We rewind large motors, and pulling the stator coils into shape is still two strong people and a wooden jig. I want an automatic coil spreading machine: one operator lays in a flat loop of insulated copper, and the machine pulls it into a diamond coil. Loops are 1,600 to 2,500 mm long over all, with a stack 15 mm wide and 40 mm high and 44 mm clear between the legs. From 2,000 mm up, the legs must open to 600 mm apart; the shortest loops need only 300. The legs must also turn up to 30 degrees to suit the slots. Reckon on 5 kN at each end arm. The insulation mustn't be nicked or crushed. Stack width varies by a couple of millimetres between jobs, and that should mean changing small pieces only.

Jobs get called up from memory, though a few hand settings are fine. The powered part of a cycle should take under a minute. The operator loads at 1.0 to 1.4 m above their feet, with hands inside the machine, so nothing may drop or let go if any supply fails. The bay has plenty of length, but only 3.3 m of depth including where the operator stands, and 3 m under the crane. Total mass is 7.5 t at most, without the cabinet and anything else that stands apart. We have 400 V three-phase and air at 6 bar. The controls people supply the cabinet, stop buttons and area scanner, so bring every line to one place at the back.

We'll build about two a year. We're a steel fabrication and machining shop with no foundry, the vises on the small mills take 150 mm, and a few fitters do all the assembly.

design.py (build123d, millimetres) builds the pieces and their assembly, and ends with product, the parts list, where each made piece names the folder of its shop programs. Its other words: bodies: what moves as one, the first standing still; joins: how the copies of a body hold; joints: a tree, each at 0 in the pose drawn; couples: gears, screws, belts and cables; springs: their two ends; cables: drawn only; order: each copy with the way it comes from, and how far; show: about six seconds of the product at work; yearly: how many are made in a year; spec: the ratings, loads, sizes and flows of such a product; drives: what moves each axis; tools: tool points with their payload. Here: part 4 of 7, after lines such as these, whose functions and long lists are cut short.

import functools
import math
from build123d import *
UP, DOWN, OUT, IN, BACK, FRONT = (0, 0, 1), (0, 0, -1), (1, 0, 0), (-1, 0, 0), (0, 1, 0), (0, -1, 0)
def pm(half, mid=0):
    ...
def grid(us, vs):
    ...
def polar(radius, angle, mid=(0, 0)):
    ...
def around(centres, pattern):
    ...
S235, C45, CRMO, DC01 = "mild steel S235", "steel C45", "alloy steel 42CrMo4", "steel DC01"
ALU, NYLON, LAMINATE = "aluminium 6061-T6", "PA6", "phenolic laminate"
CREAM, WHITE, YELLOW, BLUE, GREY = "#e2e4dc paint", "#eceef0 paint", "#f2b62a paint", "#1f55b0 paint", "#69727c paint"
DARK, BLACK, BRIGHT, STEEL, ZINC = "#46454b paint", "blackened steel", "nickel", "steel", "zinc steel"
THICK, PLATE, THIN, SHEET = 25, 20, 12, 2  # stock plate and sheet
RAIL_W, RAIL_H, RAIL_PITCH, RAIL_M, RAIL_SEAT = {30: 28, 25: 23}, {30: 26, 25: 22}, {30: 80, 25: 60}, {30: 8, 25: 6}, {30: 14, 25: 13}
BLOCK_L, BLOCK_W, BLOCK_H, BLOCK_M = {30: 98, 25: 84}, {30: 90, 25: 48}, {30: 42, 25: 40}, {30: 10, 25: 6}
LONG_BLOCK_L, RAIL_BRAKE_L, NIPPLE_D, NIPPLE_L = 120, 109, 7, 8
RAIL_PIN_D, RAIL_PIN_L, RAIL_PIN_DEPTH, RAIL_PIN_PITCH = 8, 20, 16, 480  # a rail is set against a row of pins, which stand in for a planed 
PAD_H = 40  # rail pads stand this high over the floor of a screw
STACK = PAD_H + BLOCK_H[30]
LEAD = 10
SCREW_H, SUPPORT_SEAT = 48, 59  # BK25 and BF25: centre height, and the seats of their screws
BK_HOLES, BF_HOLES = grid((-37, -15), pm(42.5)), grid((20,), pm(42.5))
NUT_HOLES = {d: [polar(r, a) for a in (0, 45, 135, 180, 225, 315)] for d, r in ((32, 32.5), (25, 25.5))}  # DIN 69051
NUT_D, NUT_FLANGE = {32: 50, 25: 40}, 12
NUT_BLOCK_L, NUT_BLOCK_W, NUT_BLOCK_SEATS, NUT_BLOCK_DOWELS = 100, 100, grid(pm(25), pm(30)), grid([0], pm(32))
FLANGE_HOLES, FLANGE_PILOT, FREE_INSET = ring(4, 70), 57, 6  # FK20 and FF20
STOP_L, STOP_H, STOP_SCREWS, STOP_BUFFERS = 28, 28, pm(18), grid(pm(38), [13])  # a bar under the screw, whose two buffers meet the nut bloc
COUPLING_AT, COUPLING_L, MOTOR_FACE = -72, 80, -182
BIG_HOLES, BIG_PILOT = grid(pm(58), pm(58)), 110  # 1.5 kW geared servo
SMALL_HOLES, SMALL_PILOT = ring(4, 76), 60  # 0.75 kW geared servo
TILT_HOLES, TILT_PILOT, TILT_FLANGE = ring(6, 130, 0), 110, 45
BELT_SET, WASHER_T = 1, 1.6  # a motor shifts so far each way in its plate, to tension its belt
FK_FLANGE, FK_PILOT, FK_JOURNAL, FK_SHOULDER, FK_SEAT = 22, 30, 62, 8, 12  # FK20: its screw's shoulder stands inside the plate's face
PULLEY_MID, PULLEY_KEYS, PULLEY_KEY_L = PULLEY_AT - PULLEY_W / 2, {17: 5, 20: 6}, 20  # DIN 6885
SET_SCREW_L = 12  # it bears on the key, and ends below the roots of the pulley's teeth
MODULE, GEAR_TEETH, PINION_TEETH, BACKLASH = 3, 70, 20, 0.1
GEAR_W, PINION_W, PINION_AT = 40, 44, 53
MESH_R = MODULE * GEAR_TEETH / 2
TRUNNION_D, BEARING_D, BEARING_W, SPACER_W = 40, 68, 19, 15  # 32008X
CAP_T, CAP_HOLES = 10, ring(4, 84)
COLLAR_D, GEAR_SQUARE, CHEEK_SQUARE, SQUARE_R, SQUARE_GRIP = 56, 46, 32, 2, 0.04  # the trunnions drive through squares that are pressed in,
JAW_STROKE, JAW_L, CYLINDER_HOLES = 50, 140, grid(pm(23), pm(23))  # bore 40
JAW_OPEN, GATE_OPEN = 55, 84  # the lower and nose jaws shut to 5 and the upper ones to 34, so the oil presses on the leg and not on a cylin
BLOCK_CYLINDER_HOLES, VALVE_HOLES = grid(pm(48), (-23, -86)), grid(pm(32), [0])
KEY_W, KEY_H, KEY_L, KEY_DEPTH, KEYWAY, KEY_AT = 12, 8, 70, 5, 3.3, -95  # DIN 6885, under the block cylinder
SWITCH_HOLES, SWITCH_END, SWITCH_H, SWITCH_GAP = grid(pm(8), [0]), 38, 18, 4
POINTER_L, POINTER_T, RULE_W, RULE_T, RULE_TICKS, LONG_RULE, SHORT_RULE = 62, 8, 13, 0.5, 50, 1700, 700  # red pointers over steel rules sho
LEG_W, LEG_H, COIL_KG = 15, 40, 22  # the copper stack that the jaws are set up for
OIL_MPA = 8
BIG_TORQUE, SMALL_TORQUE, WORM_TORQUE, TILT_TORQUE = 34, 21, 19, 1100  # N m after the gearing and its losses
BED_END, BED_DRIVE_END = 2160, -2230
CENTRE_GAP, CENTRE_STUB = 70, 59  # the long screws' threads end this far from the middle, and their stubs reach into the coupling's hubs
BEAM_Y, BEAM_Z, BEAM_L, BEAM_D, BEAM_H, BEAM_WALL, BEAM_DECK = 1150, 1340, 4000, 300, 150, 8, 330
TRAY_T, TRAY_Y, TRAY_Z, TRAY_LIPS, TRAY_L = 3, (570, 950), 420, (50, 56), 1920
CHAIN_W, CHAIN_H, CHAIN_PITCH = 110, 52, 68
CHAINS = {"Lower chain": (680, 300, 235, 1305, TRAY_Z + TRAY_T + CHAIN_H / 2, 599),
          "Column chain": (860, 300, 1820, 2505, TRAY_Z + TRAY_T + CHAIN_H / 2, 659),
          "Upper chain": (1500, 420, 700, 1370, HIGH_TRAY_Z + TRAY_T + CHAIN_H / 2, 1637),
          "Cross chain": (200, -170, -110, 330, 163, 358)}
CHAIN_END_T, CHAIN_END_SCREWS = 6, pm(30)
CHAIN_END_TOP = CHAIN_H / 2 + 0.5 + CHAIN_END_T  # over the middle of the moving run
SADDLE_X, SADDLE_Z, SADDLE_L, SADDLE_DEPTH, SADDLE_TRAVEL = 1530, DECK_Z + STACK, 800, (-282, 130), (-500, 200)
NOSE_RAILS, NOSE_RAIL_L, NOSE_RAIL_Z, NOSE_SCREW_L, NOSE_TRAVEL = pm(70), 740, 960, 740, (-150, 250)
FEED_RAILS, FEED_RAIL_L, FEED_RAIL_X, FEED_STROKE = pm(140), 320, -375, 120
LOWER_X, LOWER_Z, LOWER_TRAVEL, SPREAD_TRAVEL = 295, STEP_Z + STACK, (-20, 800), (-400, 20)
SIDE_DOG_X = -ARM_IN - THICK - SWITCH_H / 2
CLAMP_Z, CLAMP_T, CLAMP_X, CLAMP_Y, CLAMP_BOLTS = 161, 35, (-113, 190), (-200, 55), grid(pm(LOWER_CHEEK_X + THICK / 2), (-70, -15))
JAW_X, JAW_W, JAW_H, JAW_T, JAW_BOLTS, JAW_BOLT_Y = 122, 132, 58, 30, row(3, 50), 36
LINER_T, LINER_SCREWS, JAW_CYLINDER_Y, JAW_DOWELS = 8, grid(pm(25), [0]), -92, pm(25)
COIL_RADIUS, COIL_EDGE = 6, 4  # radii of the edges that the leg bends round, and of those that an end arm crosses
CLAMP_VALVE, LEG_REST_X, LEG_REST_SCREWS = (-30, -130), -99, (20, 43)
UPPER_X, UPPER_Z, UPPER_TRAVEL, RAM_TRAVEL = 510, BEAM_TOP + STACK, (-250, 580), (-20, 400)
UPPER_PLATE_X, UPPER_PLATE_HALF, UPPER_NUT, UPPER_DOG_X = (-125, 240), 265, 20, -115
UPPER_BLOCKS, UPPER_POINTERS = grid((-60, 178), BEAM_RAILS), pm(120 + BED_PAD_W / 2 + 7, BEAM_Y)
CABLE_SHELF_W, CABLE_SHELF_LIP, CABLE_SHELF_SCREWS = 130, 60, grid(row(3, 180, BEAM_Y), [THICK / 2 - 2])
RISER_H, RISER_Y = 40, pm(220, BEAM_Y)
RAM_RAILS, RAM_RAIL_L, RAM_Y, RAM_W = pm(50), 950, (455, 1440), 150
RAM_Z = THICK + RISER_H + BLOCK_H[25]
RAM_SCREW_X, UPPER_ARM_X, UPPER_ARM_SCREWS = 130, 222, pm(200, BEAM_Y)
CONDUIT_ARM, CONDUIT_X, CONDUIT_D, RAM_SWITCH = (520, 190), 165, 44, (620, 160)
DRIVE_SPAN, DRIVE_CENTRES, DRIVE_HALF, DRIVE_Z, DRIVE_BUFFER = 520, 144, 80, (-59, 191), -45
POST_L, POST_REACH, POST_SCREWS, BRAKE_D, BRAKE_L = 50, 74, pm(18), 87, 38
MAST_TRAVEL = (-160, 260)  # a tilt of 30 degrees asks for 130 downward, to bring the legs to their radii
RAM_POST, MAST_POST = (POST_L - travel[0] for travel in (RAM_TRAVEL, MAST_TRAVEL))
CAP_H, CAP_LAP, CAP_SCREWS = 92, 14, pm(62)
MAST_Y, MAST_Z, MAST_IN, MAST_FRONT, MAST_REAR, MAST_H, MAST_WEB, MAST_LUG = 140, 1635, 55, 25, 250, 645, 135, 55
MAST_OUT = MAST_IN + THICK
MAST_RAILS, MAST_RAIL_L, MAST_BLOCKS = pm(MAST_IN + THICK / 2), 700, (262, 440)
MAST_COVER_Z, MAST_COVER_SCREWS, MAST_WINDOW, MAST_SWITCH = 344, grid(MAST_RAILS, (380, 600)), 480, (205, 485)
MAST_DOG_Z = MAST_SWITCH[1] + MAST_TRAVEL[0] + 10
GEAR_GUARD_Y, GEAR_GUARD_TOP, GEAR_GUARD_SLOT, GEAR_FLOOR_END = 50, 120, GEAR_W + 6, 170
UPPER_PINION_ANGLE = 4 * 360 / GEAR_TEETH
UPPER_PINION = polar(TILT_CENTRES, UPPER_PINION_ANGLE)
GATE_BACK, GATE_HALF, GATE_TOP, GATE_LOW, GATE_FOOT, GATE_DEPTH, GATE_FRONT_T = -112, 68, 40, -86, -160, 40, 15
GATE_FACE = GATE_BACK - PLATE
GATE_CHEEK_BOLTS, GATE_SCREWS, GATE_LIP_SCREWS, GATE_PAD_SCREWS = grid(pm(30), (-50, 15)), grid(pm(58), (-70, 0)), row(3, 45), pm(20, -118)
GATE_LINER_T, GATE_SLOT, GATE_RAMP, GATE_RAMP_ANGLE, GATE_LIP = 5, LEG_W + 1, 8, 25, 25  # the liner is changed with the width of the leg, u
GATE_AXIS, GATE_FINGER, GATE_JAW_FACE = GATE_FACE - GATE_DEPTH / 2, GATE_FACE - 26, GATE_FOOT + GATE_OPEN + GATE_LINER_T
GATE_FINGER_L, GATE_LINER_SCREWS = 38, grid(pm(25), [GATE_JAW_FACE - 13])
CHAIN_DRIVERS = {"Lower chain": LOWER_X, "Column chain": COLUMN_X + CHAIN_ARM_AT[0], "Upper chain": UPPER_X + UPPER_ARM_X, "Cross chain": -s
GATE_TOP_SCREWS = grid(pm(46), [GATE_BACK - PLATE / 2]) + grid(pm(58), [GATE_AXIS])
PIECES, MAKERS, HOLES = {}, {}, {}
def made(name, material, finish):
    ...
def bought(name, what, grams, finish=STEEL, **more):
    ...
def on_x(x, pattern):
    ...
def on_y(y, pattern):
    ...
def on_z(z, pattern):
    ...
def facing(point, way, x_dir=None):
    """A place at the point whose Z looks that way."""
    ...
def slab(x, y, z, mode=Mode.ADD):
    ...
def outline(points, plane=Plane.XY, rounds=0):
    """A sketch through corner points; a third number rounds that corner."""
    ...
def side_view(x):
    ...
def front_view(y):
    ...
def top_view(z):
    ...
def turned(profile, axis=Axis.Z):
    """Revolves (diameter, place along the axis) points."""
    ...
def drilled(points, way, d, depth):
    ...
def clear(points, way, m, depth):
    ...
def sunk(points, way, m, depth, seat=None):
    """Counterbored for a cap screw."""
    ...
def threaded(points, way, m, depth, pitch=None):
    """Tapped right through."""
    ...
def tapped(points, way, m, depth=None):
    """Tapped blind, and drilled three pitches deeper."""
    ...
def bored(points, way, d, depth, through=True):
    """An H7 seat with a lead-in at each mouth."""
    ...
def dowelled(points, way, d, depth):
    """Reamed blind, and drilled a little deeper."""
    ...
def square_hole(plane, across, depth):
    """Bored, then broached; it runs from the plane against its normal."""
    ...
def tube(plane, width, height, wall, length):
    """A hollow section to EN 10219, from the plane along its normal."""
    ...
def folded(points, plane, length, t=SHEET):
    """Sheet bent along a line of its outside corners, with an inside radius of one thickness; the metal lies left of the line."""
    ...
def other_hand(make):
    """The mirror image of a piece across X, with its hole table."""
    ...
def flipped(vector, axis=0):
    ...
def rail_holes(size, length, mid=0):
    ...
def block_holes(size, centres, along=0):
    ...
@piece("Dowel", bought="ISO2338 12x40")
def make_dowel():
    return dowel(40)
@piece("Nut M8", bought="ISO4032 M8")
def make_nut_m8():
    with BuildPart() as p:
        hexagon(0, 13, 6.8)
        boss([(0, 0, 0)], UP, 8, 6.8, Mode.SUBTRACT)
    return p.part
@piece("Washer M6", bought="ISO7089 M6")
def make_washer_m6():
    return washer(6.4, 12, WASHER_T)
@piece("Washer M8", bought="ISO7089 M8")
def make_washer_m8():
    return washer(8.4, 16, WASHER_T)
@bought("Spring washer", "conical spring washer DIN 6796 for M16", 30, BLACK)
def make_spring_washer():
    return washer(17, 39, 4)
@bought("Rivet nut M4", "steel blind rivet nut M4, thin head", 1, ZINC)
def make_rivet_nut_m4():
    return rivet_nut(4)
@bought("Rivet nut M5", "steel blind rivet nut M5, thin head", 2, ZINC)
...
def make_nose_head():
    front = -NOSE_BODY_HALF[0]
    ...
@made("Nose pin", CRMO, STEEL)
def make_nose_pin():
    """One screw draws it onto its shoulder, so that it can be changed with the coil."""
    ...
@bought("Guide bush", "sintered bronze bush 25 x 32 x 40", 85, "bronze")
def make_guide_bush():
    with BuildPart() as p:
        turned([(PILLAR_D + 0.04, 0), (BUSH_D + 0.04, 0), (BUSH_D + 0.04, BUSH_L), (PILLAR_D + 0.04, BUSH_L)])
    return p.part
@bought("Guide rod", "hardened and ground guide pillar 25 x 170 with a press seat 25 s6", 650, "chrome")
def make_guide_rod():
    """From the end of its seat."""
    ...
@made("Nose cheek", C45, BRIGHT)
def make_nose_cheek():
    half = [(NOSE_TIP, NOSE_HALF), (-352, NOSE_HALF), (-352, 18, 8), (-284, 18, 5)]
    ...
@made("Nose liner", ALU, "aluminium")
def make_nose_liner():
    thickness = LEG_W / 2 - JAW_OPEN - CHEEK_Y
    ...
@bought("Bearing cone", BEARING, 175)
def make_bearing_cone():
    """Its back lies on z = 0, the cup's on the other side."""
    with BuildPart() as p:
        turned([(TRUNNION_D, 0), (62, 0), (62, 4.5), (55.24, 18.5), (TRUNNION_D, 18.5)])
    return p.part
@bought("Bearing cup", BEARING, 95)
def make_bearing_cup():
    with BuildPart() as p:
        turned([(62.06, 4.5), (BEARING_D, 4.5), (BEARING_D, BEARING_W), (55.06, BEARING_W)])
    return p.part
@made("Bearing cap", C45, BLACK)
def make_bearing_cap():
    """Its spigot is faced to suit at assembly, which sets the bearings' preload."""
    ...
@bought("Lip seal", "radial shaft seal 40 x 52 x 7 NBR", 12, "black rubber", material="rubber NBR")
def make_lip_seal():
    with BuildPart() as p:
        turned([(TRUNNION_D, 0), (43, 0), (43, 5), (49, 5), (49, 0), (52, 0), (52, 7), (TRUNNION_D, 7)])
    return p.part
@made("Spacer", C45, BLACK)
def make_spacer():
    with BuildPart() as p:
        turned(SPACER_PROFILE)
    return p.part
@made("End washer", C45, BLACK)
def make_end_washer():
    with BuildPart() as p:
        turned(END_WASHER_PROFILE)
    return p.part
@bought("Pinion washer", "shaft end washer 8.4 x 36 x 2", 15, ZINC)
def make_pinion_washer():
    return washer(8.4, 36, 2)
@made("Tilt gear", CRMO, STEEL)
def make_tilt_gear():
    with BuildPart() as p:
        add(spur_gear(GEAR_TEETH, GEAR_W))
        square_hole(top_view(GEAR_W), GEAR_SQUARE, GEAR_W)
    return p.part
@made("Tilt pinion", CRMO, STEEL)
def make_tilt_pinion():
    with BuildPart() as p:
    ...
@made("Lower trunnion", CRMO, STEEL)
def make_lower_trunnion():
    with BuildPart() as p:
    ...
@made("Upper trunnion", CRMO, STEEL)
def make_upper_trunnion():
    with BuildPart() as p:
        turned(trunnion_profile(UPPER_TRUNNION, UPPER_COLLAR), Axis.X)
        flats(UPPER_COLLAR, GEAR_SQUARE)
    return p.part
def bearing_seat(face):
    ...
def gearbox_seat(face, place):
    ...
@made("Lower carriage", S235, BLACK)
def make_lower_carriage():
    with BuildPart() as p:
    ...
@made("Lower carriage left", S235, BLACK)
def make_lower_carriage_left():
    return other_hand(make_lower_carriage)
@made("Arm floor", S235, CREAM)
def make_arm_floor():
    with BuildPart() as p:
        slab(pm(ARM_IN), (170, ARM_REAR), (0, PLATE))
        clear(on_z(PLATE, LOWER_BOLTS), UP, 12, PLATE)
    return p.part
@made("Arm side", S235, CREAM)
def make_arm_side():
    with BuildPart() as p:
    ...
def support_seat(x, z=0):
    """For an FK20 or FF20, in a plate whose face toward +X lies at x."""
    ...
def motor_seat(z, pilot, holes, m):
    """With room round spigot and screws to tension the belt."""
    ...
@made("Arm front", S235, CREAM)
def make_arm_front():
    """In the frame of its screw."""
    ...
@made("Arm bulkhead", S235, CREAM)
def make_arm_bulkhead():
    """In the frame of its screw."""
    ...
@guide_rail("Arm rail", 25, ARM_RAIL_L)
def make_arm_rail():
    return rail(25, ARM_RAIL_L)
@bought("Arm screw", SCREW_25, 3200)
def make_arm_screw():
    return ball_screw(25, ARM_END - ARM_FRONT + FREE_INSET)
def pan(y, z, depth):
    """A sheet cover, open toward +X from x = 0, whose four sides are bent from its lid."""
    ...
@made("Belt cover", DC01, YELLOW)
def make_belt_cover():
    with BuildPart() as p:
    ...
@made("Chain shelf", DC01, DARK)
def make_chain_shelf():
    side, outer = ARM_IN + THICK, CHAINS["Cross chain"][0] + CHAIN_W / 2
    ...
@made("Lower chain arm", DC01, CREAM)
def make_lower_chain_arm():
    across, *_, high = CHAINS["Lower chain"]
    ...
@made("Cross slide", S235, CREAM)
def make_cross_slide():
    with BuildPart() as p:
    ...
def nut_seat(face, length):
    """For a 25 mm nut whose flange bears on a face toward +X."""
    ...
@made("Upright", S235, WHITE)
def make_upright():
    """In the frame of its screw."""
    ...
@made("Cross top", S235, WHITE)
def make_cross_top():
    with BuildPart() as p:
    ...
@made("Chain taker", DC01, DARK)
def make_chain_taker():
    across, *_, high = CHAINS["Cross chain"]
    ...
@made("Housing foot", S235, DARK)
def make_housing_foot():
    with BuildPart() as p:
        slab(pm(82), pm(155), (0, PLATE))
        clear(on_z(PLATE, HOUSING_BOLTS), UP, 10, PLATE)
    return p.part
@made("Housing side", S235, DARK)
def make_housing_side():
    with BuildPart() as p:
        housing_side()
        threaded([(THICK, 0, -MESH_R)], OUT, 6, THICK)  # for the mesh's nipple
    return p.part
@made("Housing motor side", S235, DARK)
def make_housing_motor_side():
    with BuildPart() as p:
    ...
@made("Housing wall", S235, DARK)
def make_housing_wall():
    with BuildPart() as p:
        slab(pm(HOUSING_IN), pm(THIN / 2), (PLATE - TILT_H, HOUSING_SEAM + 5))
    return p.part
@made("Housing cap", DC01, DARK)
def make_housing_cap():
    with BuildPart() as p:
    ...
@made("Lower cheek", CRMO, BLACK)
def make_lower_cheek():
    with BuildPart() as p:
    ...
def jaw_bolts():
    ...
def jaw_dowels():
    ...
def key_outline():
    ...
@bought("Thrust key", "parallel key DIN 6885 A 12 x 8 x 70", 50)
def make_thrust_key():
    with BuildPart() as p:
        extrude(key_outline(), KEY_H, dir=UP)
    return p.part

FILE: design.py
@made("Clamp table", C45, BRIGHT)
def make_clamp_table():
    with BuildPart() as p:
        slab(CLAMP_X, CLAMP_Y, (0, CLAMP_T))
        fillet(p.edges().filter_by(Axis.Y).group_by(Axis.Z)[-1].sort_by(Axis.X)[-1], COIL_RADIUS)
        sunk(on_z(CLAMP_T, CLAMP_BOLTS), UP, 12, CLAMP_T)
        threaded(on_z(CLAMP_T, jaw_bolts()), UP, 12, CLAMP_T)
        dowelled(on_z(CLAMP_T, jaw_dowels()), UP, 12, 20)
        extrude(key_outline(), KEY_DEPTH, dir=UP, mode=Mode.SUBTRACT)
        threaded(on_z(CLAMP_T, around([(JAW_X, JAW_CYLINDER_Y)], BLOCK_CYLINDER_HOLES)), UP, 10, CLAMP_T)
        tapped(on_z(CLAMP_T, around([CLAMP_VALVE], VALVE_HOLES)), UP, 6)
        tapped(on_z(CLAMP_T, grid([LEG_REST_X], LEG_REST_SCREWS)), UP, 8)
    return p.part


@made("Clamp table left", C45, BRIGHT)
def make_clamp_table_left():
    return other_hand(make_clamp_table)


@made("Fixed jaw", C45, BLACK)
def make_fixed_jaw():
    """From the middle of the face that takes its liner."""
    face = LEG_W / 2 + LINER_T
    with BuildPart() as p:
        slab(pm(JAW_W / 2), (0, CLAMP_Y[1] - face), pm(JAW_H / 2))
        sunk(on_z(JAW_H / 2, grid(JAW_BOLTS, [JAW_BOLT_Y - face])), UP, 12, JAW_H)
        dowelled(on_z(-JAW_H / 2, grid(JAW_DOWELS, [JAW_BOLT_Y - face])), DOWN, 12, 20)
        tapped(on_y(0, LINER_SCREWS), FRONT, 4)
    return p.part


@made("Moving jaw", C45, BLACK)
def make_moving_jaw():
    with BuildPart() as p:
        slab(pm(JAW_W / 2), (-JAW_T, 0), pm(JAW_H / 2 - 0.1))
        threaded([(0, 0, 0)], BACK, 16, JAW_T)
        tapped(on_y(0, LINER_SCREWS), BACK, 4)
    return p.part


@made("Jaw liner", LAMINATE, "#6b4a2b plastic")
def make_jaw_liner():
    with BuildPart() as p:
        slab(pm(JAW_W / 2), pm(JAW_H / 2 - 1), (0, LINER_T))
        fillet(p.edges().filter_by(Axis.Y).group_by(Axis.Z)[-1], COIL_RADIUS)
        sunk(on_z(LINER_T, LINER_SCREWS), UP, 4, LINER_T, 4.5)
    return p.part


@made("Leg rest", ALU, "aluminium")
def make_leg_rest():
    with BuildPart() as p:
        slab(pm(13), (LEG_W / 2, CLAMP_Y[1]), (0, LEG_H))
        sunk(on_z(LEG_H, grid([0], LEG_REST_SCREWS)), UP, 8, LEG_H)
    return p.part


# ================================================================ upper station
def riser_holes(y):
    return block_holes(25, grid(RAM_RAILS, [y])), grid([RAM_SCREW_X + x for x in POST_SCREWS], [y])


@made("Upper carriage", S235, BLACK)
def make_upper_carriage():
    with BuildPart() as p:
        slab(UPPER_PLATE_X, pm(UPPER_PLATE_HALF, BEAM_Y), (0, THICK))
        sunk(on_z(THICK, block_holes(30, UPPER_BLOCKS)), UP, 10, THICK)
        sunk(on_z(THICK, around([(UPPER_NUT, BEAM_Y)], NUT_BLOCK_SEATS)), UP, 8, THICK)
        nut_block_dowels(on_z(THICK, around([(UPPER_NUT, BEAM_Y)], NUT_BLOCK_DOWELS)), UP)
        threaded(on_z(THICK, grid([UPPER_DOG_X], pm(BEAM_DECK / 2 + SWITCH_H / 2, BEAM_Y))), UP, 8, THICK)
        clear(on_z(THICK, grid([RAM_SCREW_X], RISER_Y)), UP, 12, THICK)  # the way in for the nut post's dowel
        for y in RISER_Y:
            blocks, post = riser_holes(y)
            sunk(on_z(0, blocks), DOWN, 6, THICK)
            clear(on_z(THICK, post), UP, 10, THICK)
        clear(on_z(THICK, grid([UPPER_ARM_X], UPPER_ARM_SCREWS)), UP, 6, THICK)
        tapped(on_x(UPPER_PLATE_X[1], CABLE_SHELF_SCREWS), OUT, 6, 11)
        for y in UPPER_POINTERS:
            switch_seat(facing((UPPER_PLATE_X[0], y, THICK / 2), IN, FRONT))
    return p.part


@made("Cable shelf", DC01, DARK)
def make_cable_shelf():
    """The slack of the ram's cables and hoses lies on it, clear of the beam's screw and rails."""
    root, outside = UPPER_PLATE_X[1], UPPER_PLATE_X[1] + CABLE_SHELF_W
    with BuildPart() as p:
        folded([(outside, THICK + CABLE_SHELF_LIP), (outside, THICK), (root, THICK), (root, 0)], front_view(BEAM_Y + UPPER_PLATE_HALF), 2 * UPPER_PLATE_HALF, TRAY_T)
        clear(on_x(root, CABLE_SHELF_SCREWS), IN, 6, TRAY_T)
    return p.part


@made("Riser", S235, BLACK)
def make_riser():
    blocks, post = riser_holes(0)
    with BuildPart() as p:
        slab((UPPER_PLATE_X[0], RAM_SCREW_X + 35), pm(40), (0, RISER_H))
        clear(on_z(RISER_H, blocks), UP, 6, RISER_H)
        clear(on_z(RISER_H, post), UP, 10, RISER_H)
        bored([(RAM_SCREW_X, 0, RISER_H)], UP, 12, RISER_H)
        tapped([(SIDE_DOG_X, 0, RISER_H)], UP, 8)
    return p.part


@made("Upper chain arm", S235, CREAM)
def make_upper_chain_arm():
    across, *_, high = CHAINS["Upper chain"]
    under, start, end = high + CHAIN_END_TOP - UPPER_Z, UPPER_ARM_SCREWS[0] - 20, across + CHAIN_W / 2
    with BuildPart() as p:
        extrude(outline([(start, THICK), (BEAM_Y + UPPER_PLATE_HALF, THICK), (BEAM_Y + UPPER_PLATE_HALF, under), (end, under), (end, under + 25), (1300, under + 25), (1200, 60), (start, 60)], side_view(-THIN / 2)), THIN, dir=OUT)
        tapped(on_z(THICK, grid([0], UPPER_ARM_SCREWS)), DOWN, 6)
        clear(on_z(under + 25, grid([0], [across + y for y in CHAIN_END_SCREWS])), UP, 5, 25)
    return p.part


@made("Ram sole", S235, CREAM)
def make_ram_sole():
    with BuildPart() as p:
        slab(pm(RAM_W / 2), RAM_Y, (0, PLATE))
        threaded(on_z(0, grid(RAM_RAILS, rail_holes(25, RAM_RAIL_L, RAM_Y[1] - RAM_RAIL_L / 2 - 5))), DOWN, 6, PLATE)
    return p.part


@made("Ram tube", S235, CREAM)
def make_ram_tube():
    with BuildPart() as p:
        tube(front_view(RAM_Y[1]), RAM_W, RAM_W, 8, RAM_Y[1] - RAM_Y[0])
        switch_seat(facing((-RAM_W / 2, RAM_SWITCH[0], RAM_SWITCH[1] - RAM_Z - PLATE - RAM_W / 2), IN), 8)
        switch_seat(facing((RAM_W / 2, RAM_SWITCH[0], RAM_SWITCH[1] - RAM_Z - PLATE - RAM_W / 2), OUT), 8)
    return p.part


@guide_rail("Ram rail", 25, RAM_RAIL_L)
def make_ram_rail():
    return rail(25, RAM_RAIL_L)


def head_holes():
    return block_holes(25, grid(MAST_RAILS, MAST_BLOCKS)), grid(POST_SCREWS, [MAST_H - MAST_POST])


@made("Ram head", S235, CREAM)
def make_ram_head():
    """From the tilt axis."""
    blocks, post = head_holes()
    with BuildPart() as p:
        slab(pm(100), (0, THICK), (UPPER_Z + RAM_Z - MAST_Z, MAST_BLOCKS[1] + 40))
        sunk(on_y(THICK, blocks), BACK, 6, THICK)
        clear(on_y(THICK, post), BACK, 10, THICK)
        bored([(0, THICK, MAST_H - MAST_POST)], BACK, 12, THICK)
        threaded(on_y(0, grid(pm(MAST_OUT + SWITCH_H / 2), [MAST_DOG_Z])), FRONT, 8, THICK)
    return p.part


@made("Ram gusset", S235, CREAM)
def make_ram_gusset():
    with BuildPart() as p:
        extrude(outline([(0, 0), (260, 0), (260, 15), (15, 175), (0, 175)], side_view(-PLATE / 2)), PLATE, dir=OUT)
    return p.part

@made("Drive gusset", S235, CREAM)
def make_drive_gusset():
    """It takes the screw's thrust from the whole width of the drive plate into the side of the tube."""
    wide = RAM_SCREW_X + DRIVE_HALF - RAM_W / 2
    with BuildPart() as p:
        extrude(outline([(0, 0), (0, -260), (15, -260), (wide, -15), (wide, 0)], top_view(-THIN / 2)), THIN, dir=UP)
    return p.part


@made("Conduit arm", S235, CREAM)
def make_conduit_arm():
    with BuildPart() as p:
        slab((0, CONDUIT_X + 45), (0, THIN), pm(36))
        drilled([(CONDUIT_X, 0, 0)], FRONT, CONDUIT_D, THIN)
        threaded(on_y(0, grid(pm(32, CONDUIT_X), [0])), FRONT, 6, THIN)
    return p.part


@bought("Conduit clamp", "hose and conduit clamp, bore 44", 150, "#232326 plastic", material="PA6")
def make_conduit_clamp():
    with BuildPart() as p:
        slab(pm(42), (-60, 0), pm(36))
        fillet(p.edges().filter_by(Axis.Z).group_by(Axis.Y)[0], 3)
        drilled([(0, 0, 0)], BACK, CONDUIT_D, 60)
        sunk(on_y(-60, grid(pm(32), [0])), FRONT, 6, 60, 40)
    return p.part


# ---------------------------------------------------------------- belt drive of ram and mast, in the frame of its screw
@made("Drive plate", S235, CREAM)
def make_drive_plate():
    with BuildPart() as p:
        slab((-PLATE, 0), pm(DRIVE_HALF), DRIVE_Z)
        support_seat(0)
        motor_seat(DRIVE_CENTRES, SMALL_PILOT, SMALL_HOLES, 6)
        threaded([(0, 0, DRIVE_BUFFER)], OUT, 8, PLATE)
        for z, way in zip(DRIVE_Z, (DOWN, UP)):
            tapped(on_z(z, grid([-PLATE + CAP_LAP / 2], CAP_SCREWS)), way, 5)
    return p.part


@made("End plate", S235, CREAM)
def make_end_plate():
    heel, top = POST_REACH - BLOCK_H[25], MAST_REAR + BLOCK_H[25] - POST_REACH - MAST_WEB - THIN
    half = [(MAST_IN, top), (MAST_IN, -heel), (20, -heel), (20, DRIVE_Z[0])]
    with BuildPart() as p:
        extrude(outline(half + [(-y, z) for y, z in half[::-1]], side_view(0)), PLATE, dir=OUT)
        support_seat(PLATE)
        threaded([(PLATE, 0, DRIVE_BUFFER)], OUT, 8, PLATE)
    return p.part


@made("Nut post", C45, BLACK)
def make_nut_post():
    with BuildPart() as p:
        slab(pm(POST_L / 2), pm(35), (-POST_REACH, 30))
        nut_seat(POST_L / 2, POST_L)
        tapped(on_z(-POST_REACH, grid([0], POST_SCREWS)), DOWN, 10)
        dowelled([(0, 0, -POST_REACH)], DOWN, 12, 20)
    return p.part


@bought("Short screw", SCREW_25, 2100)
def make_short_screw():
    return ball_screw(25, DRIVE_SPAN + FREE_INSET)


@bought("Mast screw", SCREW_25, 2150)
def make_mast_screw():
    return ball_screw(25, DRIVE_SPAN + FREE_INSET, 62)


SCREW_BRAKE = "spring-applied brake 24 V 20 W, 5 N m, size 06, with a clamp hub of bore 17"


@bought("Screw brake", SCREW_BRAKE, 750, DARK)
def make_screw_brake():
    """It sits on the screw itself, and so holds the mast's 1.9 N m without the belt."""
    with BuildPart() as p:
        turned([(30.06, 0), (BRAKE_D, 0), (BRAKE_D, BRAKE_L - 1), (BRAKE_D - 2, BRAKE_L), (30.06, BRAKE_L), (30.06, 16.03), (52.06, 16.03), (52.06, 7.97), (30.06, 7.97)])
        clear(on_z(BRAKE_L, FLANGE_HOLES), UP, 6, BRAKE_L)
    return p.part


@bought("Brake hub", SCREW_BRAKE, 160)
def make_brake_hub():
    with BuildPart() as p:
        turned([(17, 6), (30, 6), (30, 8), (52, 8), (52, 16), (30, 16), (30, 34), (17, 34)])
    return p.part


@made("Belt cap", DC01, YELLOW)
def make_belt_cap():
    z = inset(DRIVE_Z, -SHEET)
    with BuildPart() as p:
        pan(pm(DRIVE_HALF + SHEET), z, CAP_H)
        for edge, way in zip(z, (DOWN, UP)):
            clear(on_z(edge, grid([CAP_H - CAP_LAP / 2], CAP_SCREWS)), way, 5, SHEET)
    return p.part


# ---------------------------------------------------------------- mast and upper clamp, from the tilt axis
def mast_side():
    corners = [(MAST_REAR, -MAST_LUG), (MAST_REAR, MAST_H), (MAST_FRONT, MAST_H), (MAST_FRONT, MAST_LUG, 10), (-MAST_LUG, MAST_LUG, 54), (-MAST_LUG, -MAST_LUG, 54)]
    extrude(outline(corners, side_view(0)), THICK, dir=OUT)
    bearing_seat(THICK)
    tapped(on_y(MAST_REAR, grid([THICK / 2], rail_holes(25, MAST_RAIL_L, MAST_H - MAST_RAIL_L / 2))), BACK, 6)
    tapped(on_y(MAST_FRONT, {(THICK / 2, z) for _, z in MAST_COVER_SCREWS}), FRONT, 4)


@made("Mast side", S235, CREAM)
def make_mast_side():
    with BuildPart() as p:
        mast_side()
        switch_seat(facing((THICK, *MAST_SWITCH), OUT, UP), THICK)
        threaded([(THICK, *polar(MESH_R, UPPER_PINION_ANGLE))], OUT, 6, THICK)  # for the mesh's nipple
    return p.part


@made("Mast motor side", S235, CREAM)
def make_mast_motor_side():
    with BuildPart() as p:
        mast_side()
        gearbox_seat(THICK, UPPER_PINION)
    return p.part


@made("Mast web", S235, CREAM)
def make_mast_web():
    with BuildPart() as p:
        slab(pm(MAST_IN), (0, THIN), (MAST_H - DRIVE_SPAN - 5, MAST_H))
    return p.part


def gear_chord(distance):
    """Half the opening that clears the gear's tips by three, so far from its axis."""
    return math.ceil(math.sqrt((MODULE * (GEAR_TEETH / 2 + 1) + 3) ** 2 - distance ** 2))


@made("Gear guard", DC01, CREAM)
def make_gear_guard():
    """With its floor it shuts the mesh off from the operator and the coil, from in front, above and below."""
    with BuildPart() as p:
        folded([(MAST_WEB, GEAR_GUARD_TOP + SHEET), (GEAR_GUARD_Y, GEAR_GUARD_TOP + SHEET), (GEAR_GUARD_Y, -MAST_LUG)], side_view(-MAST_IN), 2 * MAST_IN)
        slab(pm(GEAR_GUARD_SLOT / 2), (GEAR_GUARD_Y, GEAR_GUARD_Y + SHEET), (-MAST_LUG, gear_chord(GEAR_GUARD_Y)), Mode.SUBTRACT)
    return p.part


@made("Gear floor", DC01, CREAM)
def make_gear_floor():
    with BuildPart() as p:
        slab(pm(MAST_IN), (GEAR_GUARD_Y + SHEET, GEAR_FLOOR_END), (-MAST_LUG, SHEET - MAST_LUG))
        slab(pm(GEAR_GUARD_SLOT / 2), (GEAR_GUARD_Y, gear_chord(MAST_LUG - SHEET)), (-MAST_LUG, SHEET - MAST_LUG), Mode.SUBTRACT)
    return p.part


@guide_rail("Mast rail", 25, MAST_RAIL_L)
def make_mast_rail():
    return rail(25, MAST_RAIL_L)


@made("Mast cover", DC01, CREAM)
def make_mast_cover():
    half = [(44, MAST_COVER_Z), (MAST_OUT, MAST_COVER_Z), (MAST_OUT, MAST_H + 5)]
    with BuildPart() as p:
        extrude(outline([(44, MAST_WINDOW, 6), *half, *[(-x, z) for x, z in half[::-1]], (-44, MAST_WINDOW, 6)], front_view(0)), SHEET, dir=FRONT)
        clear(on_y(0, MAST_COVER_SCREWS), BACK, 4, SHEET)
    return p.part


@made("Upper cheek", C45, BLACK)
def make_upper_cheek():
    with BuildPart() as p:
        extrude(outline([(GATE_BACK, -70), (-20, -45, 60), (45, -45, 44), (45, 45, 44), (-20, 45, 60), (GATE_BACK, 35)], side_view(0)), PLATE, dir=OUT)
        square_hole(Plane.ZY, GEAR_SQUARE, PLATE)
        tapped(on_y(GATE_BACK, {(PLATE / 2, z) for _, z in GATE_CHEEK_BOLTS}), FRONT, 10)
    return p.part


@made("Gate back", C45, BRIGHT)
def make_gate_back():
    with BuildPart() as p:
        slab(pm(GATE_HALF), (GATE_FACE, GATE_BACK), (GATE_FOOT, GATE_TOP))
        sunk(on_y(GATE_FACE, GATE_CHEEK_BOLTS), FRONT, 10, PLATE)
        threaded(on_y(GATE_FACE, GATE_SCREWS), FRONT, 8, PLATE)
        tapped(on_z(GATE_TOP, GATE_TOP_SCREWS[:2]), UP, 8, 16)
        tapped(on_z(GATE_FOOT, grid(GATE_LIP_SCREWS, [GATE_BACK - PLATE / 2])), DOWN, 8, 16)
        for side in (-1, 1):
            tapped(on_x(side * GATE_HALF, grid([GATE_BACK - PLATE / 2], GATE_PAD_SCREWS)), (side, 0, 0), 6, 12)
    return p.part


@made("Gate guide", C45, BRIGHT)
def make_gate_guide():
    with BuildPart() as p:
        slab(pm(PLATE / 2), pm(GATE_DEPTH / 2), (GATE_LOW, GATE_TOP))
        clear(on_y(-GATE_DEPTH / 2, {(0, z) for _, z in GATE_SCREWS}), FRONT, 8, GATE_DEPTH)
        tapped([(0, 0, GATE_TOP)], UP, 8, 16)
    return p.part


@made("Gate front", C45, BRIGHT)
def make_gate_front():
    with BuildPart() as p:
        with BuildSketch(front_view(0)):
            with Locations((0, (GATE_LOW + GATE_TOP) / 2)):
                Rectangle(2 * GATE_HALF, GATE_TOP - GATE_LOW)
                with GridLocations(72, 1, 2, 1):
                    SlotOverall(92, 15, rotation=90, mode=Mode.SUBTRACT)
            with Locations((0, -4)):
                SlotOverall(54, 24, rotation=90, mode=Mode.SUBTRACT)
            with Locations((0, -62)):
                SlotOverall(26, 15, mode=Mode.SUBTRACT)
        extrude(amount=GATE_FRONT_T)
        clear(on_y(0, GATE_SCREWS), BACK, 8, GATE_FRONT_T)
    return p.part


@made("Gate top", C45, "#8f8e98 paint")
def make_gate_top():
    with BuildPart() as p:
        slab(pm(GATE_HALF), (GATE_FACE - GATE_DEPTH - GATE_FRONT_T, GATE_BACK), (0, THICK))
        drilled([(0, GATE_AXIS, THICK)], UP, 24, THICK)
        threaded(on_z(THICK, around([(0, GATE_AXIS)], CYLINDER_HOLES)), UP, 6, THICK)
        sunk(on_z(THICK, GATE_TOP_SCREWS), UP, 8, THICK)
    return p.part


@made("Gate lip", C45, BRIGHT)
def make_gate_lip():
    section = [(-GATE_HALF, -THIN), (GATE_HALF, -THIN), (GATE_HALF, 0, COIL_RADIUS), (-GATE_HALF, 0, COIL_RADIUS)]
    with BuildPart() as p:
        extrude(outline(section, front_view(GATE_BACK)), PLATE + GATE_LIP, dir=FRONT)
        fillet(p.faces().sort_by(Axis.Y)[0].edges(), COIL_EDGE)
        clear(on_z(0, grid(GATE_LIP_SCREWS, [GATE_BACK - PLATE / 2])), UP, 8, THIN)
    return p.part


@made("Gate jaw", CRMO, BLACK)
def make_gate_jaw():
    """Through its liner, its face presses the leg down on the lip, and its finger closes in front of it and pulls it rearward."""
    half, back, front = GATE_HALF - PLATE - 0.05, GATE_FACE - 0.05, GATE_FACE - GATE_DEPTH + 0.05
    with BuildPart() as p:
        slab(pm(half), (front, back), (GATE_JAW_FACE, GATE_TOP - 5))
        slab(pm(half), (front, GATE_FINGER), (GATE_JAW_FACE - GATE_FINGER_L, GATE_JAW_FACE))
        tapped([(0, GATE_AXIS, GATE_TOP - 5)], UP, 16, 28)
        threaded(on_y(front, GATE_LINER_SCREWS), FRONT, 4, GATE_FINGER - front)
    return p.part


@made("Gate liner", "PA12", "#2b2b2e plastic")
def make_gate_liner():
    """Its ramp draws a leg that lies forward on the lip back against the gate; all that touches the insulation is rounded."""
    half, face, tip, under = GATE_HALF - PLATE - 1, GATE_FACE - GATE_SLOT, GATE_JAW_FACE - GATE_FINGER_L, GATE_JAW_FACE - GATE_LINER_T
    knee = tip + GATE_RAMP / math.tan(math.radians(GATE_RAMP_ANGLE))
    with BuildPart() as p:
        extrude(outline([(face, GATE_JAW_FACE), (GATE_FINGER, GATE_JAW_FACE), (GATE_FINGER, tip), (face - GATE_RAMP, tip, 1.5), (face, knee, 12)], side_view(-half)), 2 * half, dir=OUT)
        extrude(outline([(-half, GATE_FINGER), (half, GATE_FINGER), (half, face, COIL_RADIUS), (-half, face, COIL_RADIUS)], top_view(tip)), GATE_FINGER_L, dir=UP, mode=Mode.INTERSECT)
        extrude(outline([(-half, GATE_JAW_FACE), (-half, under, 4), (half, under, 4), (half, GATE_JAW_FACE)], front_view(GATE_FINGER)), GATE_FACE - 0.5 - GATE_FINGER, dir=BACK)
        sunk(on_y(face, GATE_LINER_SCREWS), BACK, 4, face - GATE_FINGER)
    return p.part


@made("Gate pad", NYLON, "#3f78dc plastic")
def make_gate_pad():
    """It backs the leg while the loop is laid in."""
    with BuildPart() as p:
        extrude(outline([(0, 0), (50, 0, 15), (50, 50), (0, 50)], top_view(-38)), 76)
        sunk(on_x(50, grid([PLATE / 2], [z - sum(GATE_PAD_SCREWS) / 2 for z in GATE_PAD_SCREWS])), OUT, 6, 50, 30)
    return p.part


# ================================================================ putting it together
PLACES, BODIES = {}, {"frame": []}
JOINS, JOINTS, COUPLES, DRIVES, CABLES, TOOLS, SPRINGS = [], [], [], [], [], [], []
benches = [[]]  # the order of assembly, and the groups that are being built aside


def both(moves):
    return {f"{side} {joint}": value for joint, value in moves.items() for side in ("left", "right")}


# The stations share their room: the controller gives an axis its whole range once these others stand clear.
INTERLOCKS = {"left saddle travel": both({"upper lift": MAST_TRAVEL[1]}),
              "left lower travel": {"left saddle travel": SADDLE_TRAVEL[1], **both({"nose lift": NOSE_TRAVEL[1]})},
              "left upper travel": {"left saddle travel": SADDLE_TRAVEL[1]},
              **{f"{side} {joint}": {f"{side} {first}": value for first, value in clear_first.items()} for side in ("left", "right")
                 for joint, clear_first in (("former lift", {"nose lift": NOSE_TRAVEL[1], "nose jaw": JAW_OPEN - LEG_W, "former feed": -FEED_STROKE}), ("lower tilt", {"lower spread": SPREAD_TRAVEL[0]}),
                                            ("upper tilt", {"upper spread": RAM_TRAVEL[1]}), ("upper lift", {"upper spread": RAM_TRAVEL[1]}))}}

@functools.cache
def own_mirror(name):
    """The axis across which a piece is its own mirror image, and a shift of twice the middle along it: turned over, it serves both halves."""
    shape = MAKERS[name]()
    spots = [tuple(face.center(CenterOf.MASS)) for face in shape.faces()]
    for axis, middle in enumerate(shape.bounding_box().center()):
        shift = Vector(*[2 * middle * (k == axis) for k in range(3)])
        images = [tuple(flipped(spot, axis) + shift) for spot in spots]
        if all(any(math.dist(image, spot) < 0.02 for spot in spots) for image in images):
            return axis, shift
    raise ValueError(f"{name} needs a left-hand piece")


class Datum:
    """A place in one half of the machine, and the body that the pieces put there move with."""

    def __init__(self, body="frame", side=1, place=Location()):
        self.body, self.side, self.place = body, side, place

    def named(self, name):
        return f"{'left' if self.side < 0 else 'right'} {name}"

    def at(self, place=(0, 0, 0), body=None):
        return Datum(body or self.body, self.side, self.place * (place if isinstance(place, Location) else Pos(place)))

    def point(self, point=(0, 0, 0)):
        x, y, z = (self.place * Pos(point)).position
        return [round(v, 4) for v in (x * self.side, y, z)]

    def way(self, way):
        far = Vector(self.point(Vector(way) * 1000)) - Vector(self.point())
        return [round(v / 1000, 6) for v in far]

    def copy(self, name, place=(0, 0, 0)):
        here, axis, shift = self.at(place), 0, Vector()
        if self.side < 0 and f"{name} left" in PIECES:
            name += " left"
        elif self.side < 0 and name in MAKERS:
            axis, shift = own_mirror(name)
        x_dir, z_dir = [here.way(flipped(w, axis) if self.side < 0 else w) for w in (OUT, UP)]
        PLACES.setdefault(name, []).append(Plane(here.point(shift), x_dir=x_dir, z_dir=z_dir).location)
        copy = f"{name}-{len(PLACES[name])}"
        BODIES.setdefault(self.body, []).append(copy)
        return copy

    def step(self, copies, come, travel=120):
        """come: the way that they come from, or a list of moves from their place outward."""
        way = {"path": [self.way(move) for move in come]} if isinstance(come, list) else {"from": self.way(come), "travel": travel}
        benches[-1].append({"put": list(copies), **way})
        return copies

    def put(self, name, place=(0, 0, 0), come=UP, travel=120, **joins):
        """One copy, and its joins: weld=[copies], press=[copies] and so on."""
        return self.puts(name, [place], come, travel, **joins)[0]

    def puts(self, name, places, come=UP, travel=120, **joins):
        copies = self.step([self.copy(name, place) for place in places], come, travel)
        JOINS.extend([copy, other, kind] for kind, others in joins.items() for other in others for copy in copies)
        return copies

    def screws(self, m, length, points, way, button=False, travel=None, come=None):
        name = f"{'Button' if button else 'Screw'} M{m}x{length}"
        PIECES.setdefault(name, {"bought": f"{'ISO7380' if button else 'ISO4762'} M{m}x{length}", "finish": BLACK})
        return self.puts(name, [facing(p, way) for p in points], come or way, travel or length + 15)

    def aside(self):
        benches.append([])

    def bring(self, name, come, travel=150):
        """Ends a group that was built aside, and puts it in."""
        steps = benches.pop()
        benches[-1].append({"group": name, "steps": steps})
        self.step([f"@{name}"], come, travel)

    def joint(self, name, kind, axis, travel=None, body=None, **more):
        """A joint at this datum; gives the datum of what it moves."""
        if name in INTERLOCKS:
            more["after"] = INTERLOCKS[name]
        mirrored = -1 if kind == "hinge" and self.side < 0 else 1
        JOINTS.append({"name": name, "type": kind, "on": self.body, "moves": body or name, "at": self.point(), "axis": [v * mirrored for v in self.way(axis)], **({"range": list(travel)} if travel else {}), **more})
        return self.at(body=body or name)

    def unit(self, fixed, moving, body, place, come, travel=120):
        """The parts of a bought unit that stand still here, and those that move with another body."""
        return self.step([self.copy(name, place) for name in fixed] + [self.at(body=body).copy(name, place) for name in moving], come, travel)

    def rails(self, name, size, length, places):
        for place in places:
            here = self.at(place)
            here.put(name, travel=40)
            here.screws(RAIL_M[size], {30: 30, 25: 25}[size], on_z(RAIL_SEAT[size], grid(rail_holes(size, length), [0])), UP)

    def blocks(self, centres, end, name="Block 30", brake=None):
        """Run on along X from the rail's end, the farthest first, with their nipples outward."""
        middle, parts = sum(c[0] for c in centres) / len(centres), [(name, c) for c in centres] + [("Rail brake", brake)] * bool(brake)
        for x, kind in sorted({(c[0], kind) for kind, c in parts}, key=lambda part: -abs(end - part[0])):
            self.puts(kind, [Pos(*c, 0) * Rot(0, 0, 180 * (x < middle)) for _, c in parts if c[0] == x], OUT if end > x else IN, abs(end - x) + LONG_BLOCK_L)

    def rail_pins(self, points, tight_in):
        """The points lie in the rail's seat."""
        self.puts("Rail pin", [Pos(p) * Pos(0, 0, -RAIL_PIN_DEPTH) for p in points], UP, 30, press=[tight_in])

    def stops(self, nut, travel):
        """On the floor of a screw that runs along X."""
        for x, turn in zip(stop_places(nut, travel), (0, 180)):
            bar = self.at(Pos(x, 0, 0) * Rot(0, 0, turn))
            bar.aside()
            copy = bar.put("Stop bar")
            bar.puts("Stop buffer", [facing(p, OUT) for p in on_x(0, STOP_BUFFERS)], OUT, 30)
            bar.bring(f"{copy} with buffers", UP)
            bar.screws(12, 30, on_z(STOP_H - 13, grid([-STOP_L / 2], STOP_SCREWS)), UP)

    def dowels(self, points, way, tight_in, travel=60):
        """Each stands half in a piece and half in its neighbour; the points lie in the joint face."""
        self.puts("Dowel", [facing(p, way) * Pos(0, 0, -20) for p in points], way, travel, press=[tight_in])

    def rivet_nuts(self, m, points, way, sheet):
        self.puts(f"Rivet nut M{m}", [facing(p, way) for p in points], way, 20, crimp=[sheet])

    def washers(self, name, points, way):
        self.puts(name, [facing(p, way) for p in points], way, 15)

    def switch(self, place, name="End switch", screw=12):
        here = self.at(place)
        here.put(name, travel=20)
        here.screws(4, screw, on_z(6, SWITCH_HOLES), UP)
        return here

    def pointer(self, place):
        here = self.at(place)
        here.put("Pointer", travel=20)
        here.screws(4, 16, on_z(POINTER_T, SWITCH_HOLES), UP)

    def dog(self, title, point, way, reach):
        """A screw whose head a switch senses; it is set to its gap and locked by a nut."""
        here = self.at(facing(point, way))
        here.aside()
        here.screws(8, 5 * math.ceil((reach + 1) / 5), [(0, 0, reach - 8)], UP)
        here.put("Nut M8", come=DOWN, travel=30)
        here.bring(here.named(f"{title} dog"), UP, 30)

    def chain(self, name, place, carriage):
        here = self.at(place)
        here.aside()
        links, _ = here.unit([name], [f"{name} end"], carriage, (0, 0, 0), UP)
        for way, y in zip((FRONT, BACK), pm(CHAIN_W / 2)):
            here.puts("Chain pin", [facing(p, way) for p in on_y(y, seen_pins(name))], way, 15, press=[links])  # they snap in
        here.bring(here.named(name.lower()), UP, 80)
        here.screws(5, 16, on_z(CHAINS[name][4] - CHAIN_H / 2 + 4, chain_screws(name)), UP, True)

    def take_chain(self, name, thickness, length):
        """Screws this body's arm to the moving end of a chain, which lies along X from here."""
        self.screws(5, length, on_z(CHAINS[name][5] + CHAIN_END_TOP + thickness, grid([CHAIN_DRIVERS[name]], CHAIN_END_SCREWS)), UP, travel=80)

    def drive(self, joint, by, rated, peak, speed, brake=False):
        DRIVES.append({"joint": joint, "by": list(by), "rated": rated, "peak": peak, "speed": speed, "brake": brake})

    def tool(self, copy, point):
        TOOLS.append({"on": copy, "at": self.point(point), "payload_kg": COIL_KG / 2})


def screw_force(torque):
    """Thrust of a ball screw at nine tenths efficiency, in whole hundreds of newtons."""
    return round(torque * 2 * math.pi * 0.9 / (LEAD / 1000), -2)


def oil_force(bore):
    return round(OIL_MPA * math.pi * bore ** 2 / 4, -2)


def screw_couple(axis, rotor, slide, copies, way):
    """way: 1 if the nut runs away from the driven end as the slide's value grows."""
    COUPLES.append({"follows": rotor, "drive": slide, "ratio": -way * axis.side * 360 / LEAD, "between": list(copies), "unit": True})


def heavy_screw(axis, name, rotor, carrier, length, nut_at, hand=""):
    """A 32 mm screw with its nut, nut block and both supports, built aside."""
    shaft, nut = axis.at(body=rotor), axis.at(Pos(nut_at, 0, 0) * Rot(0, 0, 180), carrier)
    axis.aside()
    screw = shaft.put(name + hand)
    ball_nut = nut.put("Ball nut 32" + hand, (-NUT_BLOCK_L / 2, 0, 0), IN, length - nut_at + 150)
    nut.put("Nut block", come=OUT, travel=nut_at + 200)
    nut.screws(8, 22, on_x(-NUT_BLOCK_L / 2 - NUT_FLANGE, NUT_HOLES[32]), IN)
    axis.unit(["Fixed support 25"], ["Fixed bearing 25"], rotor, (0, 0, 0), IN)
    shaft.put("Locknut 25", facing((-52, 0, 0), IN), IN)
    _, bearing = axis.unit(["Free support 25"], ["Free bearing 25"], rotor, (length, 0, 0), OUT)
    JOINS.append([bearing, screw, "press"])  # a push fit and a circlip
    return screw, ball_nut


def bolt_supports(axis, length):
    axis.screws(10, 75, on_z(SUPPORT_SEAT - SCREW_H, BK_HOLES + around([(length, 0)], BF_HOLES)), UP, travel=200)


def big_drive(axis, rotor, screw, slide, speed=60):
    """Jaw coupling and geared servo at the driven end; gives the servo's datum."""
    motor = facing((MOTOR_FACE, 0, 0), OUT) * Rot(0, 0, 180)
    hubs = axis.unit([], ["Screw hub", "Spider", "Motor hub"], rotor, (COUPLING_AT, 0, 0), IN)
    case, _, output = axis.unit(["Big servo", "Big gearbox"], ["Big output"], rotor, motor, IN, 80)
    JOINS.extend([[hubs[0], screw, "clamp"], [hubs[2], output, "clamp"]])
    axis.screws(10, 30, on_x(MOTOR_FACE - 14, BIG_HOLES), IN)
    axis.drive(slide, [case, output], screw_force(BIG_TORQUE), screw_force(2 * BIG_TORQUE), speed, True)
    return axis.at(motor)


def long_axis(title, name, y, floor, end, nut_x, travel, blocks, speed, block="Block 30"):
    """A right-hand and a left-hand screw on one servo, and the two carriages that they move apart; these share its thrust."""
    rotor, length, screws, axes = f"{title} screws", end - CENTRE_GAP, {}, {}
    Datum().at((0, y, floor + SCREW_H)).joint(rotor, "hinge", IN)
    for side in (-1, 1):
        half = Datum(side=side)
        carriage = half.at((nut_x, y, floor + STACK)).joint(half.named(f"{title} travel"), "slide", OUT, travel, half.named(f"{title} carriage")).body
        Datum(carriage, side).at((0, 0, floor + PAD_H)).blocks(blocks, side * BED_END, block)
        half.at((0, y, floor)).stops(nut_x, travel)
    for side in (-1, 1):
        axis = axes[side] = Datum(side=side).at(Pos(end, y, floor + SCREW_H) * Rot(0, 0, 180))
        screws[side] = heavy_screw(axis, name, rotor, axis.named(f"{title} carriage"), length, end - nut_x, " LH" if side > 0 else "")
        if side < 0:
            coupling = Datum(rotor).put("Centre coupling", (0, y, floor + SCREW_H), OUT)
        axis.bring(axis.named(rotor), UP if side < 0 else [(-26, 0, 0), (0, 0, 150)])
        bolt_supports(axis, length)
        JOINS.append([coupling, screws[side][0], "clamp"])
    COUPLES.append({"follows": rotor, "drive": f"left {title} travel", "ratio": -360 / LEAD, "between": list(screws[-1]), "unit": True})
    COUPLES.append({"follows": f"right {title} travel", "drive": rotor, "ratio": -LEAD / 360, "between": list(screws[1][::-1]), "unit": True})
    return big_drive(axes[-1], rotor, screws[-1][0], f"left {title} travel", speed)


def light_screw(axis, name, rotor, span, braked=False):
    """A 25 mm screw, run through its nut, with the flanged supports on both end plates."""
    shaft, near, far = axis.at(body=rotor), facing((-PLATE, 0, 0), IN), facing((span + PLATE, 0, 0), OUT)
    screw = shaft.put(name, come=IN, travel=span + 100)
    axis.unit(["Fixed support 20"], ["Fixed bearing 20"], rotor, near, IN)
    shaft.put("Locknut 20", near * Pos(0, 0, FK_FLANGE - 1), IN)
    _, bearing = axis.unit(["Free support 20"], ["Free bearing 20"], rotor, far, OUT, 40)
    JOINS.append([bearing, screw, "press"])  # a push fit and a circlip
    axis.at(near).screws(6, 25, on_z(FK_SEAT, FLANGE_HOLES), UP)
    if braked:
        _, hub = axis.unit(["Screw brake"], ["Brake hub"], rotor, far * Pos(0, 0, 12), OUT, 140)
        JOINS.append([hub, screw, "clamp"])
        axis.at(far).screws(6, 65, on_z(12 + BRAKE_L, FLANGE_HOLES), UP)
    else:
        axis.at(far).screws(6, 20, on_z(6, FLANGE_HOLES), UP)
    return screw


def light_nut(carrier, face):
    nut = carrier.put("Ball nut 25", Pos(face, 0, 0) * Rot(0, 0, 180), OUT, 70)
    carrier.screws(6, 22, on_x(face + NUT_FLANGE, NUT_HOLES[25]), OUT)
    return nut


def keyed_pulley(shaft, name, bore):
    shaft.put(f"Key {PULLEY_KEYS[bore]}", come=BACK, travel=10)
    wheel = shaft.put(name, come=IN, travel=40)
    shaft.put("Set screw", facing((PULLEY_MID, bore / 2 + 2 + SET_SCREW_L, 0), BACK), BACK, 35)
    return wheel


def belt_stage(axis, rotor, motor, teeth, reach, name):
    wheel = keyed_pulley(axis.at(body=rotor), f"Screw pulley {teeth}", 17)
    pinion = keyed_pulley(axis.at(Pos(0, 0, reach) * Rot(90, 0, 0), motor), "Motor pulley", 20)
    loop = axis.copy(name)
    benches[-1].append({"put": [loop], "in_place": "wound"})  # an endless belt, slid on with the motor pulley while the motor is slack
    COUPLES.append({"follows": motor, "drive": rotor, "between": [pinion, wheel], "belt": loop})


def belt_drive(axis, title, slide, anchor, post_at, braked=False):
    """The screw, belt and servo that ram and mast each carry; the nut post belongs to the body that they move on."""
    rotor, motor = axis.named(f"{title} screw"), axis.named(f"{title} motor")
    axis.joint(rotor, "hinge", OUT)
    axis.at((0, 0, DRIVE_CENTRES)).joint(motor, "hinge", OUT)
    axis.put("Stop buffer", facing((0, 0, DRIVE_BUFFER), OUT), OUT, 30)
    axis.put("Stop buffer", facing((DRIVE_SPAN, 0, DRIVE_BUFFER), IN), IN, 30)
    post = axis.at((post_at, 0, 0), anchor)
    post.put("Nut post", come=DOWN)
    nut = light_nut(post, POST_L / 2)
    screw = light_screw(axis, "Mast screw" if braked else "Short screw", rotor, DRIVE_SPAN, braked)
    mount = facing((0, 0, DRIVE_CENTRES), IN, FRONT)
    case, _, output = axis.unit(["Small servo", "Small gearbox"], ["Small output"], motor, mount, [(90, 0, 0), (0, 0, 150)])
    axis.at(mount).washers("Washer M6", on_z(PLATE, SMALL_HOLES), UP)
    axis.at(mount).screws(6, 30, on_z(PLATE + WASHER_T, SMALL_HOLES), UP)
    belt_stage(axis, rotor, motor, 24, DRIVE_CENTRES, "Short belt")
    axis.put("Belt cap", (CAP_LAP - PLATE - CAP_H, 0, 0), IN)
    for z, way in zip(inset(DRIVE_Z, -SHEET), (DOWN, UP)):
        axis.screws(5, 10, on_z(z, grid([CAP_LAP / 2 - PLATE], CAP_SCREWS)), way, True)
    screw_couple(axis, rotor, slide, (screw, nut), 1)
    axis.drive(slide, [case, output], screw_force(SMALL_TORQUE), screw_force(2 * SMALL_TORQUE), 60, True)
    return axis.at(mount)


def trunnion_bearings(housing, clamp, half, shaft, spacers):
    """Spacers, bearings, caps and seals of both sides; half: the outside of the housing."""
    for way, count in zip((IN, OUT), spacers):
        face, turning = housing.at(facing(Vector(way) * half, way)), clamp.at(facing(Vector(way) * half, way))
        for k in range(count, 0, -1):
            turning.put("Spacer", (0, 0, -THICK - k * SPACER_W))
        _, cone = face.unit(["Bearing cup"], ["Bearing cone"], clamp.body, (0, 0, -THICK), UP)
        JOINS.append([cone, shaft, "press"])
        cap = face.put("Bearing cap", travel=60)
        face.screws(5, 16, on_z(CAP_T - 5.5, CAP_HOLES), UP)
        face.put("Lip seal", (0, 0, CAP_T - 7), travel=50, press=[cap])


def tilt_drive(housing, title, tilt, gear, mount, phase):
    """The geared servo with its pinion, slid into mesh; gives the servo's datum."""
    motor = housing.at(mount)
    shaft = motor.joint(housing.named(f"{title} pinion"), "hinge", Vector(UP) * (1 if Plane(mount).z_dir.X > 0 else -1))
    turned_to = Rot(0, 0, phase)
    motor.aside()
    case, _, _, output = motor.step([motor.copy(name) for name in ("Tilt servo", "Tilt ring", "Tilt gearbox")] + [shaft.copy("Tilt output", turned_to)], UP)
    pinion = shaft.put("Tilt pinion", Pos(0, 0, PINION_AT) * turned_to, travel=60)
    shaft.put("Pinion washer", (0, 0, PINION_AT + PINION_W), travel=20)
    shaft.screws(8, 16, [(0, 0, PINION_AT + PINION_W + 2)], UP, False)
    motor.bring(housing.named(f"{title} tilt drive"), DOWN, 130)
    motor.screws(8, 60, on_z(-TILT_FLANGE, TILT_HOLES), DOWN)
    COUPLES.append({"follows": shaft.body, "drive": tilt, "ratio": -GEAR_TEETH / PINION_TEETH, "between": [pinion, gear]})
    housing.drive(tilt, [case, output], TILT_TORQUE, 2 * TILT_TORQUE, 15, True)
    return motor
